**Kick-off memo: single-port surgical robot cart**

Surgeons who work in the abdomen through a single incision lose room and leverage, because their instruments cross in the opening. Our hospital customers want a robot that stands at the table and is worked by the scrubbed surgeon beside the patient. We will build a patient cart that carries the robot, and a vision cart for the supplied screens and video processor.

Targets:
- The working end passes a 28 mm access device and reaches at least 180 mm through it.
- It carries two steered 5 mm instruments that bend 80° or more each way, a third plain 5 mm instrument and our supplier's 7 mm steerable endoscope.
- Each steered instrument bears 3 N sideways at its jaws and grips with 7 N.
- One instrument can be changed while the other holds tissue. The endoscope can be drawn out for wiping.
- Working height adjusts by 350 mm under power, and stops before it presses on anything with more than 75 N.
- The working end reaches 400 mm beyond everything that stands on the floor.
- Once set, 50 N on a handle or on the working end must not move the arm. It stays put in a mains failure, and staff can still free it and withdraw.
- A sterile barrier goes on and off without tools. The ports hold gas at 15 mmHg.
- Both carts pass a door 1,250 mm wide and 2,000 mm high. The patient cart weighs at most 250 kg.
- IEC 60601-1 applies. Both carts stand a 150 N push at 1.5 m, and the patient cart stands on a 10° slope.
- The patient cart takes 230 V and at most 500 W.

We plan 25 a year. This is a premium product: cost matters, but less than safety. We are small-series machine builders in sheet, plate and turned parts. There is no money for injection moulds, and two fitters do all the assembly.

# The design

**What the incision and the surgeon's weight set**

Two steered instruments, a third one and a 7 mm endoscope share one 28 mm opening. I take a 25 mm tube with a 0.5 mm wall. The endoscope's liner reaches 11.7 mm from the axis, in a bore of 12 mm radius. That leaves 9 mm for each steered finger, so motors stay outside and cables carry the force.

The arm's worst case is 50 N on a handle with the head turned away from the post. The grip is then about 1.29 m out: 50 × 1.29 = 65 N m.

**Motors only where hands cannot reach**

Driving every instrument motion would take two more motors a side, for jaws and insertion, and ten couplings through the barrier. The surgeon stands within reach, so those motions stay manual. Each finger is a hollow guide that motors bend, and a passive flexible instrument runs through it from a pistol handle. The handle sits in a gimbal that senses ±35° of pan and tilt. Pushing it slides the instrument 80 mm. Six motors remain: four steer the fingers and two roll the instruments.

The arm is likewise set by hand. Motors there would add four supervised axes for a movement made mainly at set-up.

**An arm that locks with small brakes**

Swing, yaw, pitch and roll each have one crossed-roller bearing, an encoder and a spring-applied brake. A friction disc directly on the joint, with two faces at 35 mm radius and a friction of 0.3, would need about 3 kN of spring for 65 N m. I put the brake behind a 50:1 strain-wave reducer instead: 1.6 × 50 = 80 N m. Roll has 0.8 × 50 = 40 N m, against 50 N × 0.5 m = 25.

With the brakes off, the head must not drop. A 240 N gas spring on a 37 mm crank gives up to 8.9 N m against the head's 9. Whether friction holds the difference from −10° to 60° of pitch has to be tried. A sprung lining steadies roll.

The boom has two 5 mm aluminium cheeks, with a 120 × 40 mm tube between them against twist.

**A lift that can feel 75 N**

The arm puts about 150 N m on the post. Plain bushes 170 mm apart would each carry 880 N; at a friction of 0.1 they drag with 176 N and hide a trapped patient. The post therefore hangs on two ball carriages on a size 20 rail and touches neither the guide plate nor the tower's cap. Estimated drag is 14 N.

The ball screw and its motor stand on the hub of a load cell, and only the cell's rim is screwed to the frame. The drive stops at a change of 50 N. At its 1,000 N limit, the 5 mm lead needs 0.88 N m at 90% efficiency. At 25 mm/s that is 28 W from a 100 W motor.

**Bending a 9 mm finger**

Each finger has twelve hinges at 5 mm pitch and four 0.8 mm tungsten cables. One motor per cable would take eight. One 20-tooth gear between two 48-tooth pulleys winds one cable in as it pays the other out, so four motors do.

Each motor is limited to 0.5 N m. On a 7.2 mm drum that makes 0.5 × 2.4 / 4 mm = 300 N in a cable that breaks at about 980. If only two thirds arrive, one cable alone gives 300 × 2/3 × 3.6 mm = 0.72 N m. It works alone when the finger is bent on a diagonal. At 90°, where the controller stops a bend in any direction, the springy tube in the finger's bore takes 0.24 N m, and 3 N on a fully pushed-on instrument take up to 0.41: 0.65 in all, without the instrument's own shaft. A 12 mm drum would give only 0.45. The small drums cost speed: a finger bends by 59° a second at most.

A slotted nitinol tube shares the bend among the hinges. Links from a central rod spread the fingers 30° each, in three turns of a knob. Jaws and clevis are short enough to pass that knee, so instruments change with the fingers spread.

At the trigger, 28 N × 86 / 14 = 172 N, shared by two wires. With a quarter lost and a 1.4 mm lever on 11 mm jaws, the tips grip with 8 N.

**Crossing the drape**

The drape is welded round a polycarbonate plate with six floating couplers. Sprung dogs rise into them as the motors turn. The blades are off centre, so each fits one way only, and tapered, so they seat without play. The sterile set's screws end in inserts in blind holes. Thumb screws, snaps and latches replace tools.

**Standing up with the boom aside**

The 20 mm steel deck is cut with two legs that splay 15° each. Five ballast plates add 28 kg, four of them far forward in the legs. Two sprung floor locks press with 200 N each, at least 153 mm ahead of the rear wheels. With 400 N they would ease the front wheels off the floor at a push of about 122 N, perhaps with the tube in a patient. The softer springs give back 2 × 200 × 0.153 / 1.5 = 41 N, so the wheels stay down up to 163 N.

All four castors have total-lock brakes, because the softer locks hold only 225 N and the cart pulls with up to 360 N on a 10° slope. The castors carry about 1,600 N there and hold 480 more at a friction of 0.3. A pedal that points along its leg can lie under it, so whether a foot reaches all four has to be tried. The vision cart has an X-shaped base with a 25 mm steel plate under it.

**Making 25 a year without moulds**

- Frames are laser-cut steel, welded. Arm plates are laser-cut aluminium with seats milled in one set-up, which keeps bearing and stops true to each other.
- Large covers are vacuum-formed ABS with at least 3° of draft on their sides. Smaller ones, with wells and hollows, are sintered nylon. The motor base's tubs and the nose are printed in resin.
- Shafts and finger pieces are turned and milled stainless steel. The fingers' hinge pieces get black PTFE against galling.
- Bearings, reducers, brakes, gear motors, rail, screw, castors, supply and endoscope are bought.

**Power and cables**

An isolation transformer feeds a 400 W, 24 V supply with a battery. Four arm cables hang in a rolling loop of 44 mm radius under the post, then run through the hollow spindles of swing and yaw. One release button lies in the brakes' feed and the other in their return, so one fault cannot free the arm.

**Assembly and service**

The frame is welded and coated first. The lift is built on the bench, let down between the side plates, shimmed and dowelled. Then come the electrics and the tower's covers, the arm, the motor base, the sterile set and last the vision cart. A gear motor comes off by two screws and a set screw. The lift motor drops into a well and leaves by the rear panel.

**Check against the brief**

- Access: met, 25 mm for 28. Depth: met, 208 mm beyond the nose for 180.
- Instruments: met, all four have a channel, at least 5.1 mm wide for 5 and 7.1 for 7. Bend: met, 90° each way for 80, and still 5 × 17 = 85° with the two hinges fewer that are called for below.
- 3 N at the jaws: not shown for the finger. It has 0.72 N m against 0.24 + 0.41 = 0.65 at the worst bend with the instrument fully pushed on, if two thirds of the pull arrive. A shaft as stiff as the nitinol tube would take 0.24 more, so it must be softer where it lies in the bend, or the cables must pull harder. Cables, guides, drums, hinges and pulley boxes have to be tested at 300 N, also where a cable turns by about 20° into its adjuster. Not met by the instrument's flexible shaft when it is fully pushed on, as told below.
- Grip of 7 N: 8 N calculated, to be tested with handle and finger fully bent, where the wires lose most.
- Instrument change and endoscope withdrawal: provided for, to be tested.
- Height: met, 400 mm for 350. Stop at 75 N: 50 + 14 = 64 N before overrun, to be tested.
- Reach: met, about 490 mm for 400, beyond the front castors at their worst heading.
- 50 N on a handle or the tube: met by the brakes, 65 of 80 N m.
- Mains failure: brakes close by spring and release from the battery. It doesn't feed the steering motors, so how bent fingers are straightened has to be worked out; withdrawal to be tested.
- Barrier without tools: its plate and fittings need none, but the film is not drawn. Until it is, and has been put on and taken off, this isn't shown. Gas at 15 mmHg: to be tested.
- Doors: met, for 1,250 × 2,000 mm. The patient cart is about 1,130 mm wide with its castors swung out and 1,724 high when raised; the vision cart is 754 wide and 1,765 high.
- Mass: estimated at 200 to 210 kg, to be weighed.
- Stability: estimated at 164 N or more for the patient cart with its locks down, 165 N for the vision cart, and 15° of slope; to be tested. The patient cart's front wheels stay on the floor up to about 163 N, also to be tested. If the weighed masses don't bear out margins this thin, the bases need more ballast.
- Power: 400 W / 0.9 / 0.95 = 470 W at the supply's rating, but its rails may draw (5 + 13) × 24 = 432 W, or 505 at the inlet. The lift drive must be limited from 10 to 8 A; to be tested.
- IEC 60601-1: to be tested.
- Cost: not costed.
- Two fitters for 25 a year: the hours for each robot are still to be estimated.

Three weak spots remain. Cables fixed only at the tip cannot stop an S-shaped bend, so 3 N may move the jaws about 10.6 mm. Of that, 4.6 mm is the cables' stretch; with 0.7 mm cables it would be 6. Jaws that spring back so far can tear tissue. A stiffer nitinol tube would eat up what the small drums gain, so each finger must lose two of its hinges, which would leave about 7.5 mm. The spring that is left has to be tried on tissue. The instrument's shaft has a straight end of only 19 mm, which leaves the fingertip's bore when it is pushed on or drawn back, with twelve hinges as with ten. Fully pushed on, the jaws' tips stand about 70 mm out of the finger on a flexible shaft. Even if that were as stiff as the nitinol tube, at 9,000 N mm², 3 N would bend it by 3 × 70³ / (3 × 9,000) = 38 mm. How the shaft is guided and stiffened over its whole insertion has to be worked out. Beyond about 15° of roll, the hanger takes some inward pan from the left handle. That stays open: the roll stop must come in from 25° to 15°, or the hanger's covers be cut back.

The model that follows still has twelve hinges in each finger. It cannot be released until that is changed, and the instrument's shaft, the left handle's room at the hanger, the drape's film and the straightening of bent fingers without mains are settled.

design.py (build123d, millimetres) builds the pieces and their assembly, and ends with product, the parts list, where each made piece names the folder of its shop programs. Its other words: bodies: what moves as one, the first standing still; joins: how the copies of a body hold; joints: a tree, each at 0 in the pose drawn; stops: copies that meet at the end of a range; loops: pins that close a linkage; couples: gears, screws, belts and cables; springs: their two ends; cables: drawn only; order: each copy with the way it comes from, and how far; show: about six seconds of the product at work; carries: the load of its use; yearly: how many are made in a year; spec: the ratings, loads, sizes and flows of such a product; drives: what moves each axis; tools: tool points with their payload; tolerances: datums, sizes and fits that matter, by piece. Part 1 of 7:

FILE: design.py
"""Single-port surgical robot: patient cart, support arm, motor base, sterile set and vision cart."""

import math
from collections import defaultdict, namedtuple
from contextlib import contextmanager
from functools import cache, partial

from build123d import *


# ---------------------------------------------------------------- pose
SWING, YAW, PITCH, ROLL = -8, 50, 5, 20
SPREAD = 30  # finger arms, from the tube's axis
JAW_OPEN = 25  # each jaw
SIDES = {"right": -1, "left": 1}
PAN = {"right": -17, "left": -18}  # handles, from their splayed middle, outward positive
TILT = {"right": 13, "left": 18}  # handles hang down
BEND = {"right": (-43, -18), "left": (-49, -6)}  # each finger: outward, upward
CAMERA_DIP = 15

# ---------------------------------------------------------------- fits
# Screws in metal are grade 8.8 or better and take a medium thread-locking compound; thumb screws and the screws in plastics go in dry.
PRESS, KNURL = 0.02, 0.08  # a dowel's hole is reamed under size; a knurled seat stands over the bore that it grips
PORT_D = 42
GROMMETS = {"Port grommet": (PORT_D, 36, 4), "Post grommet": (18, 14.6, 15), "Harness grommet": (11, 9, 12),
            "Lead grommet": (7, 2.6, 12), "Handle grommet": (36, 31.6, 3)}  # hole, bore, length

# ---------------------------------------------------------------- covers
COVER_WALL, SHELL_WALL, SEAM = 3, 2.5, 0.3
EDGE_BREAK = 0.3  # on the cut edges of sheet and plate that a hand can meet
PILLAR_D, PILLAR_THREAD = 20, 15
PILLARS = {"Panel pillar": 13, "Short pillar": 31, "Boom pillar": 34, "Leg pillar": 68, "Long pillar": 165}

# ---------------------------------------------------------------- base
DECK_Z, DECK_T = 190, 20
DECK_TOP = DECK_Z + DECK_T
BASE_REAR, BASE_FRONT = -680, -288
LEG_TIP, LEG_ANGLE, LEG_HALF = (20, 445), 15, 68
SKIRT_T, SKIRT_TOP, SKIRT_LOW = 2, 255, 125
SKIRT_EDGE = [(0, DECK_Z - 2), (-85, DECK_Z - 2), (-160, SKIRT_LOW), (-460, SKIRT_LOW), (-500, 160), (-600, 160), (-720, DECK_Z - 2)]
BASE_COVER_H = 26
CASTOR_U, LOCK_U, LEG_PILLAR_U = (20, -615), -420, (-150, -520)  # along a leg, from its tip
Castor = namedtuple("Castor", "wheel height trail width")
BIG_CASTOR, SMALL_CASTOR = Castor(150, DECK_Z, 35, 70), Castor(125, 160, 32, 62)
CASTOR_HEADINGS = (25, -33)
LOCK_D, LOCK_BOLTS, PEDAL_OUT = 92, 84, 135  # the pedal stands 65 mm out from under the skirt
# A pad meets the floor 8 mm before its pedal latches, and the lock's spring then presses it with 200 N: the two hold 225 N, and the castors' brakes the rest
LOCK_GAP, LOCK_OVERTRAVEL = 15, 8
LOCK_STROKE = LOCK_GAP + LOCK_OVERTRAVEL
# Two ballast plates lie in the front of each leg, against the boom's weight when it is swung aside; a fifth shuts the lift motor's well from below.
BALLAST, BALLAST_BOLTS = (310, 120), (220, 90)  # long, wide
BALLAST_U, BALLAST_X, BALLAST_HOLE = -120, -485, 24  # their middle along a leg, and under the tower; the hole for a leg's front pillar

# ---------------------------------------------------------------- tower
TOWER_IN, TOWER_T, TOWER_TOP, TOWER_R = 100, 4, 1130, 60
TOWER_OUT = TOWER_IN + TOWER_T
RAKE, BEZEL_FOOT, BEZEL_LEN = 2, (-262, 135), 1025
BEZEL_HALF, BEZEL_LIP, BEZEL_T = (146, 118), 16, 2
COLUMN_DEPTH = 34
COLUMN_PILLARS = [(u, v) for u in (160, 640, 910) for v in (-65, 65)]
POD_DEPTH, POD_TOP, PANEL_DEPTH, PANEL_TOP = 168, 900, 16, 1106
POD_SEAM, PANEL_PILLARS = 912, [(-560, 1045), (-400, 950)]  # the side cover comes off under the panel and its handle
POD_SCREWS, POD_STUDS = ([(x, z) for z in (330, 750)] for x in (-560, -380))  # the front studs hook into keyholes
STUD_D, STUD_LEN, KEYHOLE_D, KEYHOLE = 7, TOWER_T + 0.3, 10.5, 10
HANDLE_D, HANDLE_ENDS, HANDLE_STAND, HANDLE_R, HANDLE_ARCH = 32, ((-385, 1045), (-628, 950)), 50, 45, 24
GRIP_AT, GRIP_SPAN = (-510, 780), 90
BAR = 20
CROSS_BARS = [(BASE_REAR + BAR / 2, z) for z in (300, 980, 1020)] + [(-560, TOWER_TOP - BAR / 2)]
BAR_SCREWS = 70
PANEL_T, CAP_T, CAP_LOW = 3, 2, 1000
INLET_Z, LINK_Z, FAN_Z, STOP_Z, FAN_HOLES = 360, 420, 560, 930, 71.5  # rear panel
Unit = namedtuple("Unit", "side x z wide high deep out", defaults=[1])
UNITS = {  # outside the tower's side plates, but the battery inside, behind the rear panel
    "Isolation transformer": Unit(-1, -565, 490, 130, 130, 75),
    "Power supply": Unit(-1, -400, 545, 115, 215, 45),
    "Contactor": Unit(-1, -565, 645, 45, 70, 70),
    "Computer": Unit(1, -405, 545, 140, 200, 60),
    "Battery": Unit(-1, -600, 490, 100, 150, 85, -1),
    "Lift drive": Unit(1, -590, 650, 100, 70, 35),
}
EAR = 8  # a unit's screws stand this far outside its case
SHIELD_X, SHIELD_Z, SHIELD_OUT, SHIELD_FALL, SHIELD_T = (-635, -340), (815, 837), 92, 12, 1.5  # sheds what runs in at the side cover's seam
SHIELD_SCREWS = [(x, SHIELD_Z[1] - 8) for x in (SHIELD_X[0] + 25, SHIELD_X[1] - 25)]
SAFETY_BOARD, SAFETY_AT = (90, 70), (-615, 830)
UPPER_PORT, LOWER_PORT = (-625, 730), (-610, 370)
WINDOWS = [(-545, -375, 235, 315), (-540, -400, 700, 795), (-545, -420, 935, 1030)]  # at the lift's motor, its cables and its clamp
# The arm's four cables hang from the comb to the post's foot in a rolling loop of R44, 350 mm long, and so have the lift's whole range.
COMB_AT, COMB_LANES, LOOP_R, LOOP_LOW = (-474, 670), {"video": 58, "lead": 68, "harness": 79, "bus": 90}, 44, 443
EARTH_STUDS = {"inlet": (-645, 320), "panel": (-590, 290), "cap": (-590, 1010)}  # on the right side plate
PANEL_EARTH, CAP_EARTH = (-70, 345), (-50, 1050)

# ---------------------------------------------------------------- lift
POST_X, POST_Z, POST_TUBE, POST_GROUND = -395, (535, 1252), (120, 6), 0.25  # drawn tube, ground true before it is plated
POST_D, POST_WALL = POST_TUBE[0] - 2 * POST_GROUND, POST_TUBE[1] - POST_GROUND
LIFT = (-50, 350)
SHELF_T, SHELF_X, SHELF_SCREWS, SHELF_DOWELS = 20, (-152, 83), (-125, 45), (-100, 20)
SHIM_T = 1  # 0.5 to 2 as the welded tower turns out
SHELF_HALF = TOWER_IN - SHIM_T
DRIVE_Z, GUIDE_Z, POST_GAP = 360, 1070, 2  # the post touches neither the guide plate nor the cap
UPRIGHT, UPRIGHT_SCREWS = (40, 50), (-15, 15)  # deep, wide
TRACK, TRACK_PITCH, TRACK_HOLES = (20, 17.5, 680), 60, 11  # ISO 12090-1 profile rail, size 20: wide, high, long
CARRIAGE, CARRIAGE_HOLES, CARRIAGE_Z = (44, 30, 77.5), (32, 36), (500, 670)  # wide, high from the rail's foot, long
SADDLE_T, SADDLE_HALF, SADDLE_LOW, SADDLE_SCREWS = 12, 46, 470, (-38, 38)
CLAMP_D, CLAMP_T, CLAMP_EAR, CLAMP_SCREW, CLAMP_SLIT = 136, 20, (84, 14), 75, 2  # its ears: reach, half width
BUFFER_D, BUFFERS = 20, [(-76, -41), (-76, 41)]
FOOT_T, SPIGOT = 15, 24
SCREW_D, SCREW_LEAD, SCREW_TOP, NUT_D, NUT_PCD = 20, 5, 925, 36, 47
SUPPORT_D, SUPPORT_T, SUPPORT_PCD, LIFT_MOTOR, LIFT_MOTOR_PCD = 34, 15, 72, (62, 155), 90
CELL_D, CELL_T, CELL_PCD, CELL_WEB = 150, 20, 136, (108, 120)  # the web that measures lies between its hub and its rim
POST_CABLE, PLUG_PCD, MOTOR_WELL = (0, 40), 84, (-95, 35, 33)
CAP_ANGLES = (45, 135, 225, 315)

# ---------------------------------------------------------------- arm joints
Joint = namedtuple("Joint", "bore outside wide split inner_pcd outer_pcd bolts m plate flange spigot shaft hollow key "
                            "tail cup gear_len brake brake_len brake_pcd brake_bolts brake_m encoder encoder_pcd stop_r stop_d")
LARGE = Joint(35, 95, 15, 62, 45, 83, 8, 4, 15, 56, 30, 30, 16, (8, 7, 4, 20), 22, 64, 20, 90, 40, 78, 4, 5, 64, 54, 53, 8)
SMALL = Joint(20, 70, 12, 41, 28, 57, 6, 3, 12, 38, 18, 17, 8, (5, 5, 3, 16), 14, 51, 16, 70, 32, 62, 6, 4, 46, 38, 41, 6)
RECESS, FLANGE_T, OUTPUT_T, ENCODER_T, DISC_T = 3, 6, 12, 10, 5
BRAKE_RATIO = 50
LIMITS = {"swing": (-90, 90), "yaw": (-90, 90), "pitch": (-10, 60), "roll": (-12, 25)}
STOP_ANGLE, STOP_LEN = {"swing": 0, "yaw": 180, "pitch": -122, "roll": 0}, 20
# A gas spring of 240 N on a 37 mm crank carries the head's 9 N m, so that the head stays put when the pitch brake is off.
STRUT_TOP, STRUT_CRANK, STRUT_Y, STRUT_EYE = (-22, 158), (-36, -8), 42.5, (8, 8.5)  # from the pitch axis; the eye's sleeve: across, long
# The head stands above its roll axis, and leans with 1.3 N m, or 2.9 with both handles swung to the low side.
# A lining under a 500 N wave spring drags with 3.4 N m while the brake is off, however freely the reducer has run in.
ROLL_DRAG, ROLL_LINING_T = (42, 50), 2  # bore, outside

# ---------------------------------------------------------------- boom and hanger
BOOM_LEN, BOOM_PART, BOOM_X, BOOM_HALF = 740, 1350, (-90, 826), (80, 78)
BELLY_H, COLLAR_Z, COLLAR_X = 40, 1256, (-84, 176)
SWING_Z, YAW_Z, BEAM_HALF, CHEEK_T = 1285, 1304, 60, 5
ROOT_X, TIP_X = (-62, 112), (655, 785)
ROOT_SCREWS, TIP_SCREWS, BOOM_BARS = (-52, 30, 100), (668, 700, 774), (200, 540, 630)
BOOM_TUBE_X, BOOM_TUBE_H, BOOM_TUBE_WALL = (150, 650), 40, 4  # closes the beam against twist
COLLAR_SCREWS = [(88, -30), (88, 30)]
PITCH_AT = (-240, 890)
HANGER_T, HANGER_SCREWS = 15, (-72, -98, -124)
HOOD_Z, HOOD_HALF, ELBOW_HALF, FOOT_HALF, FOOT_R = (1162, 1308), 66, 52, 64, 56
HOOD_SEAM = (20, 2, 0.8)  # runs round the hood behind its nose: place, width, depth
COVER_SCREWS = {"Hood": [(-80, 1260), (-115, 1200)], "Elbow cover": [(-105, 1125), (-225, 1110)], "Foot cover": [(-222, 975), (-218, 1010)]}
# The release grip lies in a scoop of the right foot cover and reaches out behind it, inside the paths of the roll driver and the instrument box.
RELEASE_AT, RELEASE_X, RELEASE_OUT, PADDLE_LEAN = (-245, 1032), (-337, -200), 43, 5
SCOOP_FLOOR, SCOOP_Z = 23, (966, 1000, 1061.5)  # its foot, and its floor's ends
# Hollows in the left foot and elbow covers leave room for the head and its drape when pitch and roll are both at their stops.
DRIVER_HOLLOW, DECK_HOLLOW, HOLLOW_R = (-158, 57, 1039), (-182, 101, 981), 48  # their centres, at the left roll driver and the motor deck's edge
CAMERA_DRIVE_AT, CAMERA_DRIVE_D, CAMERA_DRIVE_LEN = (-25, 1112), 24, 40  # the endoscope's motors lie behind its socket
HANGER_SWITCHES = {"Stop button": (-140, 1118), "Lift switch": (-184, 1118)}  # on the left elbow cover, in the surgeon's reach
KNUCKLE_X, KNUCKLE_SCREWS = 60, (-14, 0, 14)

# ---------------------------------------------------------------- motor base
HEAD_DECK = (38, 50)
BULKHEAD_X, BULKHEAD_HALF, BULKHEAD_SCREWS = 87, 56, (-48, -38, 38, 48)
HEAD_PLAN = [(BULKHEAD_X, 70, 15), (-25, 138, 29), (-25, 185, 29), (105, 190, 70), (296, 20, 14)]
TUB_ROWS = [(38, 0, 0), (16, 1, 13), (-6, 5, 27), (-28, 13, 43), (-50, 27, 61)]  # height, sides drawn in, nose drawn back
TUB_SCREWS = [(x, side * y) for side in (-1, 1) for x, y in ((95, 135), (219, 8))]
HEAD_FAN, HEAD_FAN_HOLES = (60, -132), 24  # it blows inside the drape, which is open only at the top of the hanger
MOTOR_PLATE_T, MOTOR_SPACER, MOTOR_D, MOTOR_LEN, MOTOR_PCD = 3, 6, 22, 74, 17
MOTOR_PLATE, MOTOR_SCREWS = (26, 40), [(0, -16), (0, 16)]  # each motor centres itself in its output shaft, and comes off alone
STEER_X, STEER_Y = (178, 206), 43
DRIVER_AT, DRIVER_TURN, DRIVER_D = (107, 108), 24, 84
HEAD_BOARD, HEAD_BOARD_AT, BOARD_EDGE, BOARD_T, BOARD_SLEEVE, SPACER = (62, 50), (132, 65), 4, 1.6, 3, 20
SENSOR_BOARD, SENSOR_HOLES, SENSOR_GAP = (34, 16), 28, 7
# Each gimbal's centre lies on its roll driver's axis. The shaft is free from 13 mm behind that centre, in a trumpet: it bends to R44 at 35 degrees
# and to R33 with pan and tilt both at their stops, and its length to the driver changes by under 1 mm.
GIMBAL_BACK, GIMBAL_RANGE, SHAFT_FREE = 112, 35, -13
YOKE_R, YOKE_BASE, YOKE_EAR, YOKE_EAR_R = 28, (1.1, 8), (14, 21), 18
PAN_STOP_R, TILT_STOP_R, GIMBAL_STOP_D = 22, 13, 5  # they bear 100 N on a handle
PAN_D, PAN_SEAT, PAN_SPACER, TILT_D, TILT_BUSH_D, PIN_FOOT = 12, 6.1, 7, 8, 10, 8
ARBOR_FLAT, PIVOT_SCREWS = 3.2, (-10.3, 10.3)  # set screws lock both tilt pivots in the neck
SPOT_FACE_D, SPOT_FACE_Z = 6, 11  # their holes start on these, square to the drill
NECK_D, NECK_BORE, NECK_LEN, BARREL_D, BARREL_X, BARREL_FLAT = 19, 13, 80, 34, (-18, 6), 12.9
TRUMPET, LINER_REAR = [(0, -1), (1.4, 4), (2.9, BARREL_X[1])], -97  # how far the neck's bore opens, and where
LINER_BEAD, LINER_TIGHT, LINER_RELIEF = (-5.5, -4.5), 0.05, (4, 0.7)  # the bead that grips in the neck; the thin wall each side of it: long, thick
NECK_SLEEVE_D, NECK_SLEEVE_X, PIP_X, PIP_D, PIP_HIGH, TONGUE = 25, (-82, -26), -30, 5, 0.7, (17, 7)  # its tongues: long, wide
PIP_BACK = 55  # the slope of each pip's rear flank
# A sprung dog slides in each output shaft. It gives way by both couplings' depth and 0.3 more, and has 0.5 in hand when they are home
DOG_D, DOG_TRAVEL, DOG_SPARE, DOG_PIN_D, DOG_PIN_Z, DOG_SLOT = 7.5, 3.5, 0.5, 2, 54.8, 2.03
DOG_SPRING = (0.6, 7, 14)  # wire, outside, free length: 3.3 N as fitted

# ---------------------------------------------------------------- sterile set
# The drape's film is welded round the drape plate and bonded to each neck's liner and sleeve. It covers the motor base, the gimbals and the hanger,
# and has a cuff that is taped round the endoscope's tail at its plug. All that is sterile is screwed, plugged or latched to the drape's own pieces
# The finger drive and the roll drivers stand on that plate; their heights are given as if they stood on the deck.
DRAPE_PLATE_T, DRAPE_LID_T = 12, 2
DRAPE_PLAN = [(BULKHEAD_X + 1, 71, 15), (64, 87, 20), (64, 181, 14), (113, 181, 40), (295, 19.5, 14)]
DRAPE_DOWELS, COUPLER_D, COUPLER_HUB, COUPLER_FLOAT = [(115, 0), (226, 0)], 15, 11, 0.5
DRAPE_HOLDS, WELL_D, WELL_FLOOR, INSERT_LEN = [(108, -24), (108, 24), (250, 0)], 34, 4.2, 8  # the plate's own thumb screws stand in wells
TUBE_Z, TUBE_X, TUBE_D, TUBE_WALL = 80, (292, 540), 25, 0.5
NOSE_REAR, NOSE_TIP, NOSE_TOP, NOSE_COLLAR = 140, 328, 104, 34
NOSE_EARS, NOSE_DOWEL, NOSE_LUG, PORT_OUT = (131, 36), (273, 0), (8, 14), 48  # the lug: thick, wide
AUX_PORT, AUX_SLANT, AUX_PULL = (184, 114), 25, 16
LINER, LINER_R, LINER_SOCKET, GUIDE_D, GUIDE_R, POTTING = (5.3, 5.8), 60, 13, 1.2, 10, 12
LINER_LEAD, LINER_SLANT, LINER_SEAT, FILL_D = 30, 36, 4, 2
CAMERA_LINER, CAMERA_BEND, CAMERA_JOG, CAMERA_KNEE = (8.5, 9), 45, 283, (243, 10)  # the endoscope's head passes these bends with 0.25 to spare
CAMERA_RISE, CAMERA_SKEW, CAMERA_PORT = 60, 25, 52  # from the knee to the port: upward, to the left, long
MODULE, DRIVE_TEETH, PULLEY_TEETH, GEAR_Z, DRUM_D, DRUM_TOP = 0.5, 20, 48, (56, 62), 7.2, 68.2
BACKLASH, GEAR_SPACING = 0.08, MODULE * (DRIVE_TEETH + PULLEY_TEETH) / 2
BOX_Z, BOX_SIZE, BOX_R, BOX_WALL, LID_T, WIRE_Z = (52.5, 68.5), (60, 66), 6, 2, 2, 64.5
BOX_NOSE, BOX_PEGS, ADJUSTER = 4, [(0, -28), (0, 28)], (8, 3, 3)  # the front wall takes the cables' adjusters: thread, head, and the thread left out
MITRE_MODULE, MITRE_TEETH, MITRE_BACK, MITRE_BORE, DRIVE_SEGMENT, DRIVE_AF = 1, 20, 17, 8, 12, 5.5
DRIVER_TOP, DRIVER_EARS, DRIVER_EAR_R = 66, (68, -68), 51
CASE_ROWS = [(-50, 16), (-62, 26), (-88, 32), (-126, 33), (-164, 32), (-188, 28), (-200, 21)]  # instrument box: along, half size
CASE_ROOM, CASE_SCREWS = (-117, -84), [(x, y) for x in (-74, -143) for y in (-19, 19)]
LATCH_X, LATCH_SEAT, LATCH_DEEP = -68, 24, 2
STEM_D, STEM_WALL, STEM_X, STEM_KEY_X, STEM_SLOT = 10, 2, (-63, -254), -128, 3.1  # hard drawn: 100 N on the grip make 330 of its 760 N/mm2
INSERTION, GRIP_D = (-30, 50), 32  # drawn back, the shut jaws lie in the finger; pushed on, the grip's barrel goes into the box
# The pivot lies above the wires, so a squeeze pulls them 5.7 mm. Of that 0.8 mm shuts the jaws, and the rest loads each wire to 85 N.
# Three quarters of it arrive, on a lever of 1.4 mm: the jaws' tips close with 8 N, for 28 N on the trigger.
# Each wire is a 1 x 7 stainless strand. Its 0.2 mm filaments bear 590 N/mm2 at R33, 750 in the finger's knee and 390 of pull, and yield at 1500.
TRIGGER_AT, TRIGGER_STOP, TRIGGER_T, TRIGGER_CLOSED, JAW_MOST, JAW_WIRE_D = (-274, 14), 25, 8, 24, 30, 0.6
# The shaft runs through the stem to a swivel at its rear end. From there to the nipple each wire is swaged in a needle tube, so the trigger's loop can push it
NIPPLE, SWIVEL_X = (3, 7.6), (STEM_X[1], STEM_X[1] + 20)
SHAFT_D, LUMEN, ROOT_BORE, FINGER_D, FINGER_Y, CENTRE_Z = 5, 5.6, 5.4, 9, 6.5, 8.5
SPINE, SPINE_SEAT = (5.2, 5.45), 4  # a springy tube in each finger's bore shares the bend out among its hinges
CRIMP_GROOVE, COLLAR_D = (5, 7), 9.8  # a collar covers the cables' ends
SEGMENT, HINGES, TAB, TAB_SPLIT, NOTCH = 5, 12, 1.2, (3.4, 3.55), 1.85
SEGMENT_RELIEF, ROOT_RELIEF = (0.7, 1.6), (2.8, 3.2)  # ring's face and notch's floor, from the hinge
WIRE_D, WIRE_HOLE, WIRE_R, PIVOT_D = 0.8, 0.9, 3.6, 1
ROOT_SEAT, ROOT_LEN, ARM_LEN, ARM_FUNNEL, SLEEVE_LEN = 3, 6, 34, 6.2, 22
# A pair of links, one above and one below, joins the crosshead to a lug on each arm's inner flat.
ARM_LUG, LUG_LEN, LINK_LEN, LINK_WIDE, LINK_T, LINK_PLAY, LINK_Y = 26, 7, 20, 3, 0.8, 0.05, 1.55
LINK_GAP = 0.25  # each link stands this far off the crosshead and the lug, set by a feeler while its pins are welded
CAP_LEN, PUSH_ROD_D, CORE_D = 10, 3, 3
# Jaws and clevis are kept so short that, shut, they pass the knee of a spread finger at any roll: one instrument is changed while the other holds on
JAW_PIVOT, JAW_LEN, JAW_WIDE, JAW_HIGH, JAW_LAP, JAW_PIN_D, CLEVIS_D, CLEVIS_LEN = 31, 11, 2.2, 1.6, 3, 1.2, 4, 6.5
LINK_PIN_D, LEAD_M = 1.5, 10  # the knob folds the fingers in three turns; a firm 0.2 N m on it gives 90 N in the rod, and 31 N in each link
ROD_HEAD, ROD_RIB = (13.5, 11, 4), 3  # the rod screw's head slides between two ribs, and takes the knob's torque: across, over its flats, long
GROOVE_X, CLEVIS_SLOT, CLEVIS_SOCKET, JAW_EYE = (5, ARM_LEN - 6), (3.7, JAW_WIDE + 0.1), 2, (-2, -0.95)
CAMERA_X, CAMERA_Z, CAMERA_D, CAMERA_LEN, CAMERA_NECK_D, CAMERA_SLIDE = 42, -7.2, 7, 28, 5, (-10, 20)

# ---------------------------------------------------------------- vision cart
VISION_AT, VISION_TURN = (2200, 1060), -5
X_TIP, X_WAIST, X_HALF = (270, 270), (118, 108), 52
VISION_BALLAST = (-90, 270, 25)  # front edge, reach along the rear legs, thick: the cart bears a push of 150 N at 1.5 m
VISION_BALLAST_BOLTS = [(-120, 120), (120, 120), (-90, -45), (90, -45)]
BUMPER_H, X_COVER_H, MAST_HOLE = 48, 52, 150
MAST_D, MAST_WALL, MAST_TOP, MAST_FLANGE, MAST_PCD, MAST_PORT_D = 40, 4, 1240, 140, 110, 16
NECK_TUBE, NECK_WALL = 200, 4
CABINET_Z, CABINET_HALF, CABINET_SHOULDER, CABINET_R, BAND_Y, BAND_T = (425, 960), 205, 115, 70, (-100, 80), 2
PARTITION_Y, PARTITION_T = -20, 4
FRONT_PILLARS = [(x, z) for x in (-115, 115) for z in (520, 835)]
REAR_PILLARS = [(x, z) for x in (-80, 80) for z in (510, 850)]
PROCESSOR, PROCESSOR_Z, PROCESSOR_SCREWS = (300, 180), 685, (70, 70)
RAIL_LEG, RAIL_LEG_D, RAIL_SPAN, RAIL_D = 175, 20, 120, 44
POCKET_Z = (530, 790)
SCREEN, SCREEN_Z, TOUCH, TOUCH_Z, SCREEN_ARM = (754, 470, 60), 1530, (365, 225, 35), 1120, 190


# ================================================================ drawing aids
PITCH_OF = {1.6: 0.35, 2: 0.4, 2.5: 0.45, 3: 0.5, 4: 0.7, 5: 0.8, 6: 1, 8: 1.25, 10: 1.5, 12: 1.75}
CLEAR = {2: 2.4, 2.5: 2.9, 3: 3.4, 4: 4.5, 5: 5.5, 6: 6.6, 8: 9, 10: 11}
CUT = Mode.SUBTRACT
X, Y, Z = Vector(1, 0, 0), Vector(0, 1, 0), Vector(0, 0, 1)


def sin(a):
    return math.sin(math.radians(a))


def cos(a):
    return math.cos(math.radians(a))


def tan(a):
    return math.tan(math.radians(a))


def polar(r, a):
    return r * cos(a), r * sin(a)


def ring(pcd, count, start=0):
    return [polar(pcd / 2, start + k * 360 / count) for k in range(count)]


def grid(wide, high, centre=(0, 0)):
    return [(centre[0] + a * wide / 2, centre[1] + b * high / 2) for a in (-1, 1) for b in (-1, 1)]


def mirrored(half):
    """A closed outline from its half on the +y side."""
    return list(half) + [(p[0], -p[1], *p[2:]) for p in reversed(half)]


def seat(point, normal, x_dir=None):
    """Where a screw's head bears or a hole begins; its z points out of the work."""
    normal = Vector(normal).normalized()
    x_dir = x_dir or (X if abs(normal.X) < 0.9 else Y)
    return Plane(Vector(point), x_dir=(x_dir - normal * x_dir.dot(normal)), z_dir=normal).location


def on_top(points, z, way=1):
    return [seat((x, y, z), Z * way) for x, y in points]


def on_side(points, y, way):
    return [seat((x, y, z), Y * way) for x, z in points]


def on_end(points, x, way):
    return [seat((x, y, z), X * way) for y, z in points]


def within(frame, seats):
    return [frame * s for s in seats]


def side_plane(y):
    """Sketches in x and z; extrudes toward -y."""
    return Plane.XZ.offset(-y)


def outline(points):
    """A face through the corners (x, y) or (x, y, radius)."""
    corners, ends = [Vector(p[0], p[1]) for p in points], []
    for k, p in enumerate(points):
        here, radius = corners[k], p[2] if len(p) > 2 else 0
        back, ahead = (corners[k - 1] - here).normalized(), (corners[(k + 1) % len(points)] - here).normalized()
        half = back.get_angle(ahead) / 2
        if radius:
            reach = radius / tan(half)
            ends.append((here + back * reach, here + (back + ahead).normalized() * (radius / sin(half) - radius), here + ahead * reach))
        else:
            ends.append((here,))
    edges = []
    for this, following in zip(ends, ends[1:] + ends[:1]):
        if len(this) == 3:
            edges.append(Edge.make_three_point_arc(*this))
        if (this[-1] - following[0]).length > 1e-6:
            edges.append(Edge.make_line(this[-1], following[0]))
    face = Face(Wire(edges))
    return face if face.normal_at().Z > 0 else -face


def oblong(x0, x1, y0, y1, radius=0):
    return outline([(x0, y0, radius), (x1, y0, radius), (x1, y1, radius), (x0, y1, radius)])


def disc(d, x=0, y=0):
    return Pos(x, y) * Face(Wire.make_circle(d / 2))


def hexagon(across):
    return outline(ring(across / cos(30), 6))


def arc_slot(radius, start, end, width):
    mid, out, inner = (start + end) / 2, radius + width / 2, radius - width / 2
    tips = [Vector(*polar(radius, a)) + Vector(*polar(width / 2, a + turn)) for a, turn in ((start, -90), (end, 90))]
    face = Face(Wire([Edge.make_three_point_arc(polar(out, start), polar(out, mid), polar(out, end)),
                      Edge.make_three_point_arc(polar(out, end), tips[1], polar(inner, end)),
                      Edge.make_three_point_arc(polar(inner, end), polar(inner, mid), polar(inner, start)),
                      Edge.make_three_point_arc(polar(inner, start), tips[0], polar(out, start))]))
    return face if face.normal_at().Z > 0 else -face


def inset(points, by, least=1):
    """The corners with each side (from a corner to the next) moved inward; their radii follow."""
    count = len(points)
    by = by if isinstance(by, (list, tuple)) else [by] * count
    corners = [Vector(p[0], p[1]) for p in points]
    hand = 1 if sum(corners[k - 1].cross(corners[k]).Z for k in range(count)) > 0 else -1
    normals = [Z.cross(corners[(k + 1) % count] - corners[k]).normalized() * hand for k in range(count)]
    moved = []
    for k, p in enumerate(points):
        a, b, da, db = normals[k - 1], normals[k], by[k - 1], by[k]
        det = a.cross(b).Z
        radius = max(p[2] - min(da, db, key=abs) * math.copysign(1, det * hand), least) if len(p) > 2 and p[2] else 0
        moved.append((p[0] + (da * b.Y - db * a.Y) / det, p[1] + (db * a.X - da * b.X) / det, radius))
    return moved


def pan(points, depth, drafts, edge, wall=0, below=0):
    """The solid of a drawn cover, from its rim at z = 0; with wall, the room inside it."""
    drafts = drafts if isinstance(drafts, (list, tuple)) else [drafts] * len(points)
    rims = [Pos(0, 0, z) * outline(inset(inset(points, [wall / cos(a) for a in drafts]), [z * tan(a) for a in drafts])) for z in (-below, depth - wall)]
    solid = Solid.make_loft([f.outer_wire() for f in rims], ruled=True)
    return solid.fillet(edge - wall, solid.faces().sort_by(Axis.Z)[-1].edges())


def oval(half_wide, half_high, fullness=2.6):
    """A section between an ellipse (2) and a square."""
    bulge = lambda v: math.copysign(abs(v) ** (2 / fullness), v)
    points = [(half_wide * bulge(round(cos(a), 9)), half_high * bulge(round(sin(a), 9))) for a in range(15, 375, 30)]
    return Face(Wire([Edge.make_spline([Vector(p) for p in points], periodic=True, parameters=list(range(13)))]))


def turn(profile, axis=Axis.Z, mode=Mode.ADD):
    """Revolves corners (radius, along) or (radius, along, fillet)."""
    plane = Plane.XZ if axis.direction.Z else Plane((0, 0, 0), x_dir=Y, z_dir=-Z)
    revolve(plane * outline(profile), axis, mode=mode)


def sleeve(bore, outside, z0, z1, edge=0):
    """The profile of a ring or a round bar, with its outer edges chamfered."""
    r = outside / 2
    rim = [(r - edge, z0), (r, z0 + edge), (r, z1 - edge), (r - edge, z1)] if edge else [(r, z0), (r, z1)]
    return [(bore / 2, z0), *rim, (bore / 2, z1)]


def rounds(seats, d, depth, start=0):
    return [Solid.make_cylinder(d / 2, depth, Plane(s * Pos(0, 0, -start - depth))) for s in seats]


def drill(seats, d, depth, start=0):
    add(rounds(seats, d, depth, start), mode=CUT)


def boss(seats, d, depth, start=0):
    add(rounds(seats, d, depth, start))


def drill_point(seats, d, depth):
    """The cone that a twist drill leaves under a blind hole."""
    add([Solid.make_cone(d / 2 - 0.1, 0, 0.3 * (d - 0.2), Plane(s * Pos(0, 0, -depth) * Rot(180, 0, 0))) for s in seats], mode=CUT)


def tap(seats, m, depth, start=0):
    """A blind thread; its core hole runs three pitches further."""
    drill(seats, m, depth, start)
    drill(seats, round(m - PITCH_OF[m] + 0.01, 1), 3 * PITCH_OF[m], start + depth)


def countersink(seats, m, depth):
    head = 2.24 * m + 0.2
    drill(seats, CLEAR[m], depth)
    add([Solid.make_cone(0.5, head / 2 + 1, head / 2 + 0.5, Plane(s * Pos(0, 0, 0.5 - head / 2))) for s in seats], mode=CUT)


def space(x0=-2000, x1=2000, y0=-2000, y1=2000, z0=-2000, z1=2000):
    return Solid.make_box(x1 - x0, y1 - y0, z1 - z0, Plane((x0, y0, z0)))


def keep(**limits):
    add(space(**limits), mode=Mode.INTERSECT)


def drawn(form, seam=SEAM):
    """A formed cover from its form, trimmed short of its seat by the seam."""
    add(form())
    add(form(COVER_WALL, 1), mode=CUT)
    keep(z0=seam)


def bent(path, thick):
    """The section of a strip whose outer face runs through the corners; its thickness lies to the left."""
    corners = [Vector(p[0], p[1]) for p in path]
    normals = [Z.cross(b - a).normalized() for a, b in zip(corners, corners[1:])]
    inner = []
    for k, p in enumerate(path):
        a, b = normals[max(k - 1, 0)], normals[min(k, len(normals) - 1)]
        moved = corners[k] + (a + b) * (thick / (1 + a.dot(b)))
        inner.append((moved.X, moved.Y, p[2] - math.copysign(thick, a.cross(b).Z) if len(p) > 2 else 0))
    return outline(list(path) + inner[::-1])


def break_edges(part, thick, by=chamfer):
    """Takes the sharpness off a blank's cut edges, on both of its faces."""
    normals = defaultdict(list)
    for face in part.faces():
        for edge in face.edges():
            normals[edge].append(face.normal_at(edge @ 0.5))
    by([edge for edge, sides in normals.items() if sides[0].dot(sides[-1]) < 0.5 and abs(edge.length - thick) > 0.01], EDGE_BREAK)


def flank(module, teeth, backlash):
    """An involute flank from root to tip: radius and half the tooth's angle."""
    pitch_r = module * teeth / 2
    base_r, root_r, tip_r = pitch_r * cos(20), pitch_r - 1.25 * module, pitch_r + module
    roll_off = lambda r: math.degrees(math.tan(math.acos(min(base_r / r, 1))) - math.acos(min(base_r / r, 1)))
    half = 90 / teeth - math.degrees(backlash / 2 / pitch_r) + roll_off(pitch_r)
    return [(r, half - roll_off(r)) for r in (root_r, pitch_r - 0.6 * module, pitch_r, pitch_r + 0.5 * module, tip_r)]


def gear(module, teeth):
    side, edges, pitch = flank(module, teeth, BACKLASH), [], 360 / teeth
    for a in (k * pitch for k in range(teeth)):
        up, down = [Vector(polar(r, a - h)) for r, h in side], [Vector(polar(r, a + h)) for r, h in reversed(side)]
        edges += [Edge.make_spline(up), Edge.make_line(up[-1], down[0]), Edge.make_spline(down),
                  Edge.make_line(down[-1], polar(side[0][0], a + pitch - side[0][1]))]
    return Face(Wire(edges))


# ================================================================ standard parts
CAP_HEAD = {2: (3.8, 1.5), 2.5: (4.5, 2), 3: (5.5, 2.5), 4: (7, 3), 5: (8.5, 4), 6: (10, 5), 8: (13, 6), 10: (16, 8)}  # across, key
BUTTON_HEAD = {3: (5.7, 1.65, 2), 4: (7.6, 2.2, 2.5), 5: (9.5, 2.75, 3), 6: (10.5, 3.3, 4)}  # across, high, key
NUTS = {3: (5.5, 2.4), 5: (8, 4.7)}  # across, high
BALL_BEARINGS = {"6800": (10, 19, 5, 12.9), "6901": (12, 24, 6, 15.8)}  # bore, outside, wide, inner ring
SEAT_OF = {name: size[1] - 0.01 for name, size in BALL_BEARINGS.items()}  # N7


def shank(m, length):
    return [(0, -length), (0.39 * m, -length), (m / 2, 0.11 * m - length)]


def make_cap_screw(m, length):
    across, key = CAP_HEAD[m]
    with BuildPart() as part:
        turn([*shank(m, length), (m / 2, 0), (across / 2, 0), (across / 2, 0.9 * m), (across / 2 - 0.1 * m, m), (0, m)])
        extrude(Pos(0, 0, m) * hexagon(key), -0.55 * m, mode=CUT)
    return part.part


def make_button_screw(m, length):
    across, high, key = BUTTON_HEAD[m]
    with BuildPart() as part:
        turn([*shank(m, length), (m / 2, 0), (across / 2, 0), (across / 2, 0.15 * high), (0.4 * across, 0.65 * high), (0.23 * across, high), (0, high)])
        extrude(Pos(0, 0, high) * hexagon(key), -0.6 * high, mode=CUT)
    return part.part


def make_flat_screw(m, length):
    with BuildPart() as part:
        turn([*shank(m, length), (m / 2, -0.62 * m), (1.12 * m, 0), (0, 0)])
        extrude(hexagon(0.62 * m), -0.45 * m, mode=CUT)
    return part.part


def make_set_screw(m, length):
    with BuildPart() as part:
        turn([*shank(m, length), (m / 2, 0), (0, 0)])
        extrude(hexagon(m / 2), -0.4 * length, mode=CUT)
    return part.part


def make_tapping_screw(d, length):
    with BuildPart() as part:
        turn([(0, -length), (0.1 * d, -length), (d / 2, 0.8 * d - length), (d / 2, 0), (0.95 * d, 0), (0.95 * d, 0.45 * d), (0.62 * d, 0.83 * d), (0, 0.83 * d)])
        for angle in (0, 90):
            extrude(Pos(0, 0, 0.83 * d) * Rot(0, 0, angle) * oblong(-0.45 * d, 0.45 * d, -0.1 * d, 0.1 * d), -0.45 * d, mode=CUT)
    return part.part


def make_thumb_screw(m, length):
    with BuildPart() as part:  # DIN 464
        turn([*shank(m, length), (m / 2, 0), (m, 0), (m, 1.5 * m), (1.9 * m, 1.5 * m), (2 * m, 1.6 * m), (2 * m, 2.3 * m), (1.9 * m, 2.4 * m), (0, 2.4 * m)])
    return part.part


def make_nut(m):
    across, high = NUTS[m]
    with BuildPart() as part:
        extrude(hexagon(across) - disc(m), high)
    return part.part


def make_grommet(name):
    hole, bore, length = GROMMETS[name]
    with BuildPart() as part:
        turn(sleeve(bore, hole + 0.4, -length, 0))
        turn(sleeve(bore, hole + 3, 0, 1.5))
    return part.part


def make_dowel(d, length):
    with BuildPart() as part:
        turn(sleeve(0, d, 0, length, d / 10))
    return part.part


def make_ring(bore, outside, length):
    with BuildPart() as part:
        turn(sleeve(bore, outside, 0, length))
    return part.part


def make_inner_ring(name):
    bore, _, wide, split_d = BALL_BEARINGS[name]
    return make_ring(bore, split_d, wide)


def make_outer_ring(name):
    _, outside, wide, split_d = BALL_BEARINGS[name]
    with BuildPart() as part:
        turn(sleeve(split_d + 0.1, outside, 0, wide, 0.3))
    return part.part


def make_o_ring(bore, cord):
    with BuildPart() as part:
        Torus((bore + cord) / 2, cord / 2)
    return part.part


def make_insert(m, length):
    with BuildPart() as part:
        turn(sleeve(m, m + 1, -length, 0))
    return part.part


def make_key(wide, high, _, long):
    with BuildPart() as part:  # DIN 6885 A
        extrude(oblong(-long / 2, long / 2, -wide / 2, wide / 2, wide / 2), high)
    return part.part


def make_board_spacer():
    with BuildPart() as part:
        extrude(hexagon(5.5), SPACER)
        turn([*shank(3, 8), (1.5, 0), (0, 0)])
        drill(on_top([(0, 0)], SPACER), 3, 9)
    return part.part


def pillar(length):
    """Bonded into a cover, and drawn against the frame by a hidden screw."""
    with BuildPart() as part:
        turn(sleeve(0, PILLAR_D, 0, length))
        tap(on_top([(0, 0)], 0, -1), 5, PILLAR_THREAD)  # right through the shortest
        if length == PILLARS["Long pillar"]:
            tap(on_top([(0, 0)], length), 5, PILLAR_THREAD)
    return part.part


def make_panel_pillar():
    return pillar(PILLARS["Panel pillar"])


def make_short_pillar():
    return pillar(PILLARS["Short pillar"])


def make_boom_pillar():
    return pillar(PILLARS["Boom pillar"])


def make_leg_pillar():
    return pillar(PILLARS["Leg pillar"])


def make_long_pillar():
    return pillar(PILLARS["Long pillar"])


def make_castor_stem():
    with BuildPart() as part:
        turn([(0, -34), (10, -34), (10, -8), (24, -8), (24, 0), (6, 0), (6, 17), (5, 18), (0, 18)])
    return part.part


def make_castor_body(size):
    axle, top = (-size.trail, size.wheel / 2 - size.height), -8.2
    with BuildPart() as part:
        turn([(0, size.wheel - size.height + 2), (24, size.wheel - size.height + 2), (28, -16), (28, top), (0, top)])
        web = [(22, -20), (-26, -20), (axle[0] - 30, axle[1] + 20, 30), (axle[0] - 22, axle[1] - 30, 22), (axle[0] + 30, axle[1] - 26, 22)]
        extrude(side_plane(11) * outline(web), 22)
        extrude(side_plane(11) * outline([(-22, -24), (-96, -42, 3), (-96, -50, 3), (-22, -40)]), 22)  # its brake's pedal
        drill(on_top([(0, 0)], top), 20.1, 26)
        drill(on_side([axle], 11, 1), 16.1, 22)
    return part.part


def make_castor_wheels(size):
    rim, half = size.wheel / 2 - 9, size.width / 2
    face = [(8, 11.2), (20, 11.2), (20, 13), (rim, 13), (rim, half), (34, half + 2), (31, half), (22, half), (19, half + 2), (0, half + 2)]
    with BuildPart() as part:
        turn(face + [(r, -z) for r, z in reversed(face)])
    return part.part


def make_castor_tyre(size):
    rim, tread = size.wheel / 2 - 9, size.wheel / 2
    with BuildPart() as part:
        turn([(rim, 13), (tread, 13, 3), (tread, size.width / 2, 6), (rim, size.width / 2)])
    return part.part


# ================================================================ base
def leg_frame(side):
    return Location((LEG_TIP[0], side * LEG_TIP[1], 0), (0, 0, side * LEG_ANGLE))


def leg_point(u, v=0, side=1):
    p = (leg_frame(side) * Pos(u, side * v)).position
    return p.X, p.Y


def leg_u(x, v):
    """How far along a leg its edge v reaches x."""
    return (x - LEG_TIP[0] + v * sin(LEG_ANGLE)) / cos(LEG_ANGLE)


def leg_plan(root_r, tip_r, heel_r):
    return [(*leg_point(leg_u(BASE_FRONT, -LEG_HALF), -LEG_HALF), root_r), (*leg_point(LEG_HALF, -LEG_HALF), tip_r),
            (*leg_point(LEG_HALF, LEG_HALF), tip_r), (*leg_point(leg_u(BASE_REAR, LEG_HALF), LEG_HALF), heel_r)]


def on_legs(us):
    return [leg_point(u, 0, side) for side in (-1, 1) for u in us]


LOCK_SCREWS = grid(LOCK_BOLTS, LOCK_BOLTS)
BALLAST_SCREWS = {"legs": [leg_point(u, v, s) for s in (-1, 1) for u, v in grid(*BALLAST_BOLTS, (BALLAST_U, 0))], "well": grid(*BALLAST_BOLTS, (BALLAST_X, 0))}
COLUMN = Plane((BEZEL_FOOT[0], 0, BEZEL_FOOT[1]), x_dir=(-sin(RAKE), 0, cos(RAKE)), z_dir=(cos(RAKE), 0, sin(RAKE))).location


def make_base_deck():
    with BuildPart() as part:
        extrude(outline(mirrored(leg_plan(2, LEG_HALF, 2))), DECK_T)
        drill(on_top(on_legs(CASTOR_U), DECK_T), 12, DECK_T)
        drill(on_top(on_legs(LEG_PILLAR_U), DECK_T), CLEAR[5], DECK_T)
        drill(on_top([leg_point(LOCK_U + u, v, s) for s in (-1, 1) for u, v in LOCK_SCREWS], DECK_T), 8, DECK_T)
        drill(on_top(BALLAST_SCREWS["legs"] + BALLAST_SCREWS["well"], DECK_T), 10, DECK_T)
        rear, front, half = MOTOR_WELL  # the lift motor drops off its screw into this well, and leaves by the rear panel
        extrude(oblong(POST_X + rear, POST_X + front, -half, half, 16), DECK_T, mode=CUT)
    return part.part


def make_ballast_plate():
    long, wide = BALLAST
    with BuildPart() as part:
        extrude(oblong(-long / 2, long / 2, -wide / 2, wide / 2, 20), DECK_T)
        drill(on_top(grid(*BALLAST_BOLTS), DECK_T), CLEAR[10], DECK_T)
        drill(on_top([(LEG_PILLAR_U[0] - BALLAST_U, 0)], DECK_T), BALLAST_HOLE, DECK_T)
    return part.part


def leg_skirt(side):
    out, heel, root = LEG_HALF + SKIRT_T, leg_u(BASE_REAR, LEG_HALF + SKIRT_T), leg_u(BASE_FRONT + SKIRT_T, -LEG_HALF)
    with BuildPart() as part:
        extrude(Pos(0, 0, SKIRT_LOW) * bent([(root, -out), (out, -out, out), (out, out, out), (heel, out)], SKIRT_T), SKIRT_TOP - SKIRT_LOW)
        profile = [(2 * out, SKIRT_TOP), (2 * out, SKIRT_EDGE[1][1]), *[(u, z, 30) for u, z in SKIRT_EDGE[1:-1]], SKIRT_EDGE[-1], (SKIRT_EDGE[-1][0], SKIRT_TOP)]
        extrude(Plane.XZ * outline(profile), 2 * out, both=True, mode=Mode.INTERSECT)
        break_edges(part, SKIRT_T)
        if side < 0:
            mirror(about=Plane.XZ, mode=Mode.REPLACE)
    return part.part


def make_left_leg_skirt():
    return leg_skirt(1)


def make_right_leg_skirt():
    return leg_skirt(-1)


APRON_WIDE = math.floor(leg_point(leg_u(BASE_FRONT + SKIRT_T, -LEG_HALF), -LEG_HALF - SKIRT_T)[1] - TOWER_OUT)


def make_front_apron():
    with BuildPart() as part:
        extrude(oblong(-APRON_WIDE / 2, APRON_WIDE / 2, SKIRT_LOW, SKIRT_TOP, 1), SKIRT_T)
        break_edges(part, SKIRT_T)
    return part.part


def make_rear_apron():
    half = math.floor(leg_plan(0, 0, 0)[-1][1])
    with BuildPart() as part:
        extrude(outline(mirrored([(SKIRT_TOP, half, 1), (SKIRT_EDGE[-1][1], half, 1), (SKIRT_EDGE[-2][1], half - 100, 30)])), SKIRT_T)
        break_edges(part, SKIRT_T)
    return part.part


def base_cover_form(side, wall=0, below=0):
    plan = inset([(BASE_FRONT, 0, 30), *leg_plan(40, LEG_HALF - 1, 26), (BASE_REAR, 0, 30)], -COVER_WALL)
    return pan([(x, side * y, r) for x, y, r in plan], BASE_COVER_H, 12, 18, wall, below)


def base_cover(side):
    with BuildPart() as part:
        drawn(partial(base_cover_form, side))
        keep(y0=TOWER_OUT + 0.5) if side > 0 else keep(y1=-TOWER_OUT - 0.5)
    return part.part


def make_left_base_cover():
    return base_cover(1)


def make_right_base_cover():
    return base_cover(-1)


def make_floor_lock():
    with BuildPart() as part:
        extrude(oblong(-52, 52, -52, 52, 10), -6)
        turn([(0, -6), (36, -6), (36, -60), (LOCK_D / 2, -80), (LOCK_D / 2, -140, 8), (0, -140)])
        extrude(side_plane(20) * outline([(40, -100), (80, -96), (PEDAL_OUT, -92, 4), (PEDAL_OUT, -102, 4), (40, -122)]), 40)
        drill(on_top([(0, 0)], -96), 44, 10 + LOCK_STROKE)
        drill(on_top([(0, 0)], -96), 30.2, 44)
        drill(on_top(LOCK_SCREWS, 0), CLEAR[8], 6)
    return part.part


PAD_TOP, PAD_NECK = -141 - LOCK_OVERTRAVEL, 3


def make_floor_plunger():
    foot = PAD_TOP - PAD_NECK
    with BuildPart() as part:
        turn([(0, -96), (21, -96), (21, -106), (15, -106), (15, foot), (21, foot), (21, foot - 5), (0, foot - 5)])
    return part.part

def make_floor_pad():
    low = LOCK_GAP - DECK_Z
    with BuildPart() as part:
        turn([(0, PAD_TOP), (43, PAD_TOP), (50, low + 14, 6), (50, low, 3), (0, low)])
        drill(on_top([(0, 0)], PAD_TOP), 30.2, PAD_NECK)
        drill(on_top([(0, 0)], PAD_TOP), 44, 5 + LOCK_OVERTRAVEL, PAD_NECK)
    return part.part


# ================================================================ tower
def bezel_x(z):
    """The back of the raked bezel at a height."""
    return BEZEL_FOOT[0] - BEZEL_T / cos(RAKE) - (z - BEZEL_FOOT[1]) * tan(RAKE)


def unit_screws(u):
    return grid(u.wide - 2 * EAR, u.high + 2 * EAR)


def board_holes(size, centre=(0, 0)):
    return grid(size[0] - 2 * BOARD_EDGE, size[1] - 2 * BOARD_EDGE, centre)


SHELF_HOLES = [(POST_X + x, z + SHELF_T / 2) for z in (DRIVE_Z, GUIDE_Z) for x in SHELF_SCREWS]
SHELF_PINS = [(POST_X + x, z + SHELF_T / 2) for z in (DRIVE_Z, GUIDE_Z) for x in SHELF_DOWELS]


def side_plate(side):
    shape = [(BASE_REAR, DECK_TOP), (bezel_x(DECK_TOP), DECK_TOP), (bezel_x(TOWER_TOP), TOWER_TOP), (BASE_REAR, TOWER_TOP, TOWER_R)]
    with BuildPart() as part:
        extrude(outline(shape), TOWER_T)
        for points, d in ((SHELF_HOLES + CROSS_BARS, CLEAR[6]), (POD_SCREWS + PANEL_PILLARS, CLEAR[5]), (HANDLE_ENDS, CLEAR[8]), ([UPPER_PORT, LOWER_PORT], PORT_D),
                          (SHIELD_SCREWS, 4)):
            drill(on_top(points, TOWER_T), d, TOWER_T)
        extrude([oblong(*window, 20) for window in WINDOWS], TOWER_T, mode=CUT)
        for x, z in POD_STUDS:
            half = STUD_D / 2 + 0.3
            extrude(oblong(x - KEYHOLE, x + half, z - half, z + half, half) + disc(KEYHOLE_D, x - KEYHOLE, z), TOWER_T, mode=CUT)
        for u in UNITS.values():
            if u.side == side:
                drill(on_top([(u.x + x, u.z + z) for x, z in unit_screws(u)], TOWER_T), 4, TOWER_T)
        if side > 0:
            drill(on_top(board_holes(SAFETY_BOARD, SAFETY_AT), TOWER_T), 3, TOWER_T)
            drill(on_top([COMB_AT], TOWER_T), CLEAR[4], TOWER_T)
            drill(on_top(SHELF_PINS, TOWER_T), 6 - PRESS, TOWER_T)
        else:
            drill(on_top(EARTH_STUDS.values(), TOWER_T), CLEAR[5], TOWER_T)
    return part.part


def make_left_side_plate():
    return side_plate(1)


def make_right_side_plate():
    return side_plate(-1)


def make_column_bezel():
    taper = math.degrees(math.atan2(BEZEL_HALF[0] - BEZEL_HALF[1], BEZEL_LEN))
    bend = 2 * BEZEL_T
    lip = outline([(0, 0), (0, -BEZEL_T), (BEZEL_T, -BEZEL_T, BEZEL_T), (BEZEL_T, -BEZEL_LIP), (bend, -BEZEL_LIP), (bend, 0, bend)])
    with BuildPart() as part:
        extrude(outline(mirrored([(0, BEZEL_HALF[0] - bend), (BEZEL_LEN, BEZEL_HALF[1] - bend)])), -BEZEL_T)
        extrude(Pos(0, BEZEL_HALF[0] - bend) * Rot(0, 0, -taper) * (Plane.YZ * lip), 2 * BEZEL_LEN, both=True)
        mirror(about=Plane.XZ)
        keep(x0=0, x1=BEZEL_LEN)
        break_edges(part, BEZEL_T, by=fillet)
        drill(on_top(COLUMN_PILLARS, 0), CLEAR[5], BEZEL_T)
    return part.part


def column_cover_form(wall=0, below=0):
    return pan(mirrored([(1, BEZEL_HALF[0] - 3, 30), (BEZEL_LEN + 8, BEZEL_HALF[1] - 3, 36)]), COLUMN_DEPTH, [24, 12, 24, 6], 22, wall, below)


def make_column_cover():
    with BuildPart() as part:
        drawn(column_cover_form)
    return part.part


POD_LOW = SKIRT_TOP + BASE_COVER_H
GRIP_FEET = [(GRIP_AT[0] + k * GRIP_SPAN / 2, GRIP_AT[1]) for k in (-1, 1)]


def pod_frame(side):
    """A side cover is drawn outward from its side plate; its y is the height, its x runs with the cart's on the right."""
    return seat((0, side * TOWER_OUT, 0), Y * side, X * -side)


def tower_panel_form(side, wall=0, below=0):
    panel = [(BASE_REAR + 22, 640, 20), (bezel_x(640) - 40, 640, 20), (bezel_x(PANEL_TOP) - 22, PANEL_TOP, 20), (BASE_REAR + 14, PANEL_TOP, 56)]
    return pan([(-side * x, z, r) for x, z, r in panel], PANEL_DEPTH, 10, 10, wall, below)


def side_cover_form(side, wall=0, below=0):
    pod = [(BASE_REAR - 6, 120, 70), (bezel_x(120) - 21, 120, 70), (bezel_x(POD_TOP) - 21, POD_TOP, 70), (BASE_REAR + 12, POD_TOP, 110)]
    return pan([(-side * x, z, r) for x, z, r in pod], POD_DEPTH, [3, 3, 22, 9], 44, wall, below) + tower_panel_form(side, wall, below)


def tower_panel(side):
    with BuildPart() as part:
        drawn(partial(tower_panel_form, side))
        keep(y0=POD_SEAM + 1)
        drill(on_top([(-side * x, z) for x, z in HANDLE_ENDS], PANEL_DEPTH), GROMMETS["Handle grommet"][0], COVER_WALL)
    return part.part


def make_left_tower_panel():
    return tower_panel(1)


def make_right_tower_panel():
    return tower_panel(-1)


def side_cover(side):
    with BuildPart() as part:
        drawn(partial(side_cover_form, side))
        keep(y0=POD_LOW + 0.5, y1=POD_SEAM)
        drill(on_top([(-side * x, z) for x, z in GRIP_FEET], POD_DEPTH), CLEAR[5], COVER_WALL)
    return part.part


def make_left_side_cover():
    return side_cover(1)


def make_right_side_cover():
    return side_cover(-1)


def make_drip_shield():
    half, (low, top) = (SHIELD_X[1] - SHIELD_X[0]) / 2, SHIELD_Z
    with BuildPart() as part:
        extrude(Plane.YZ * bent([(0, top), (0, low, 2 * SHIELD_T), (SHIELD_OUT, low - SHIELD_OUT * tan(SHIELD_FALL))], SHIELD_T), half, both=True)
        drill(on_side([(x - SHIELD_X[0] - half, z) for x, z in SHIELD_SCREWS], SHIELD_T, 1), CLEAR[4], SHIELD_T)
    return part.part


HANDLE_SPAN = math.dist(*HANDLE_ENDS)
HANDLE_ARCH_R = 6 * HANDLE_D


def make_push_handle():
    half, out = HANDLE_SPAN / 2, HANDLE_STAND + HANDLE_R
    corners = [(-half, 0, 0), (-half, 0, out), (0, half * tan(HANDLE_ARCH / 2), out), (half, 0, out), (half, 0, 0)]
    with BuildPart() as part:
        with BuildLine() as path:
            FilletPolyline(*corners, radius=[HANDLE_R, HANDLE_ARCH_R, HANDLE_R])
        sweep(disc(HANDLE_D, -half), path.line)
        tap(on_top([(-half, 0), (half, 0)], 0, -1), 8, 20)
    return part.part


def make_side_grip():
    half = GRIP_SPAN / 2
    with BuildPart() as part:
        extrude(side_plane(12) * outline([(-half - 16, 0), (half + 16, 0), (half + 12, 30, 18), (-half - 12, 30, 18)]), 24)
        extrude(side_plane(12) * oblong(-half + 12, half - 12, -10, 18, 8), 24, mode=CUT)
        fillet([e for e in part.edges() if abs(e.center().Y) > 11 and e.center().Z > 0.1], 4)
        drill(on_top([(-half, 0), (half, 0)], 0, -1), 6, 12)
    return part.part


def make_cross_bar():
    with BuildPart() as part:
        extrude(side_plane(TOWER_IN) * oblong(-BAR / 2, BAR / 2, -BAR / 2, BAR / 2), 2 * TOWER_IN)
        tap(on_side([(0, 0)], TOWER_IN, 1) + on_side([(0, 0)], -TOWER_IN, -1), 6, 14)
        drill(on_top([(0, -BAR_SCREWS), (0, BAR_SCREWS)], BAR / 2), 5, BAR)
    return part.part


PANEL_SCREWS = [(y, z) for _, z in CROSS_BARS[:2] for y in (-BAR_SCREWS, BAR_SCREWS)]
INLET_SCREWS, LINK_SCREWS = [(-20, INLET_Z), (20, INLET_Z)], grid(19, 24, (0, LINK_Z))[::3]


def make_rear_panel():
    with BuildPart() as part:
        extrude(oblong(-TOWER_OUT, TOWER_OUT, SKIRT_TOP + 1, CAP_LOW - 1, 3), PANEL_T)
        for z in [centre + 9 * k for centre in (FAN_Z, FAN_Z + 220) for k in range(-3, 4)]:
            extrude(oblong(-27, 27, z - 2.5, z + 2.5, 2.5), PANEL_T, mode=CUT)
        break_edges(part, PANEL_T)
        drill(on_top(PANEL_SCREWS, PANEL_T), CLEAR[5], PANEL_T)
        extrude(oblong(-14.5, 14.5, INLET_Z - 24.5, INLET_Z + 24.5, 2), PANEL_T, mode=CUT)  # IEC 60320 C14 module
        drill(on_top(INLET_SCREWS + LINK_SCREWS, PANEL_T), CLEAR[3], PANEL_T)
        drill(on_top([(0, LINK_Z), (0, STOP_Z)], PANEL_T), 22.5, PANEL_T)
        drill(on_top([(-PANEL_EARTH[0], PANEL_EARTH[1])], PANEL_T), CLEAR[5], PANEL_T)
        drill(on_top(grid(FAN_HOLES, FAN_HOLES, (0, FAN_Z)), PANEL_T), CLEAR[4], PANEL_T)
    return part.part


CAP_SCREWS = (on_top([(CROSS_BARS[3][0], y) for y in (-BAR_SCREWS, BAR_SCREWS)], TOWER_TOP + CAP_T)
              + on_end([(y, CROSS_BARS[2][1]) for y in (-BAR_SCREWS, BAR_SCREWS)], BASE_REAR - CAP_T, -1))


def make_tower_cap():
    top, rear = TOWER_TOP + CAP_T, BASE_REAR - CAP_T
    with BuildPart() as part:
        extrude(Plane.XZ * bent([(bezel_x(BEZEL_FOOT[1] + BEZEL_LEN) - 0.5, top), (rear, top, TOWER_R + CAP_T), (rear, CAP_LOW)], CAP_T), TOWER_OUT + 6, both=True)
        break_edges(part, CAP_T)
        drill(on_top([(POST_X, 0)], top), POST_D + 2 * POST_GAP, CAP_T)
        drill(CAP_SCREWS + on_end([CAP_EARTH], rear, -1), CLEAR[5], CAP_T)
    return part.part
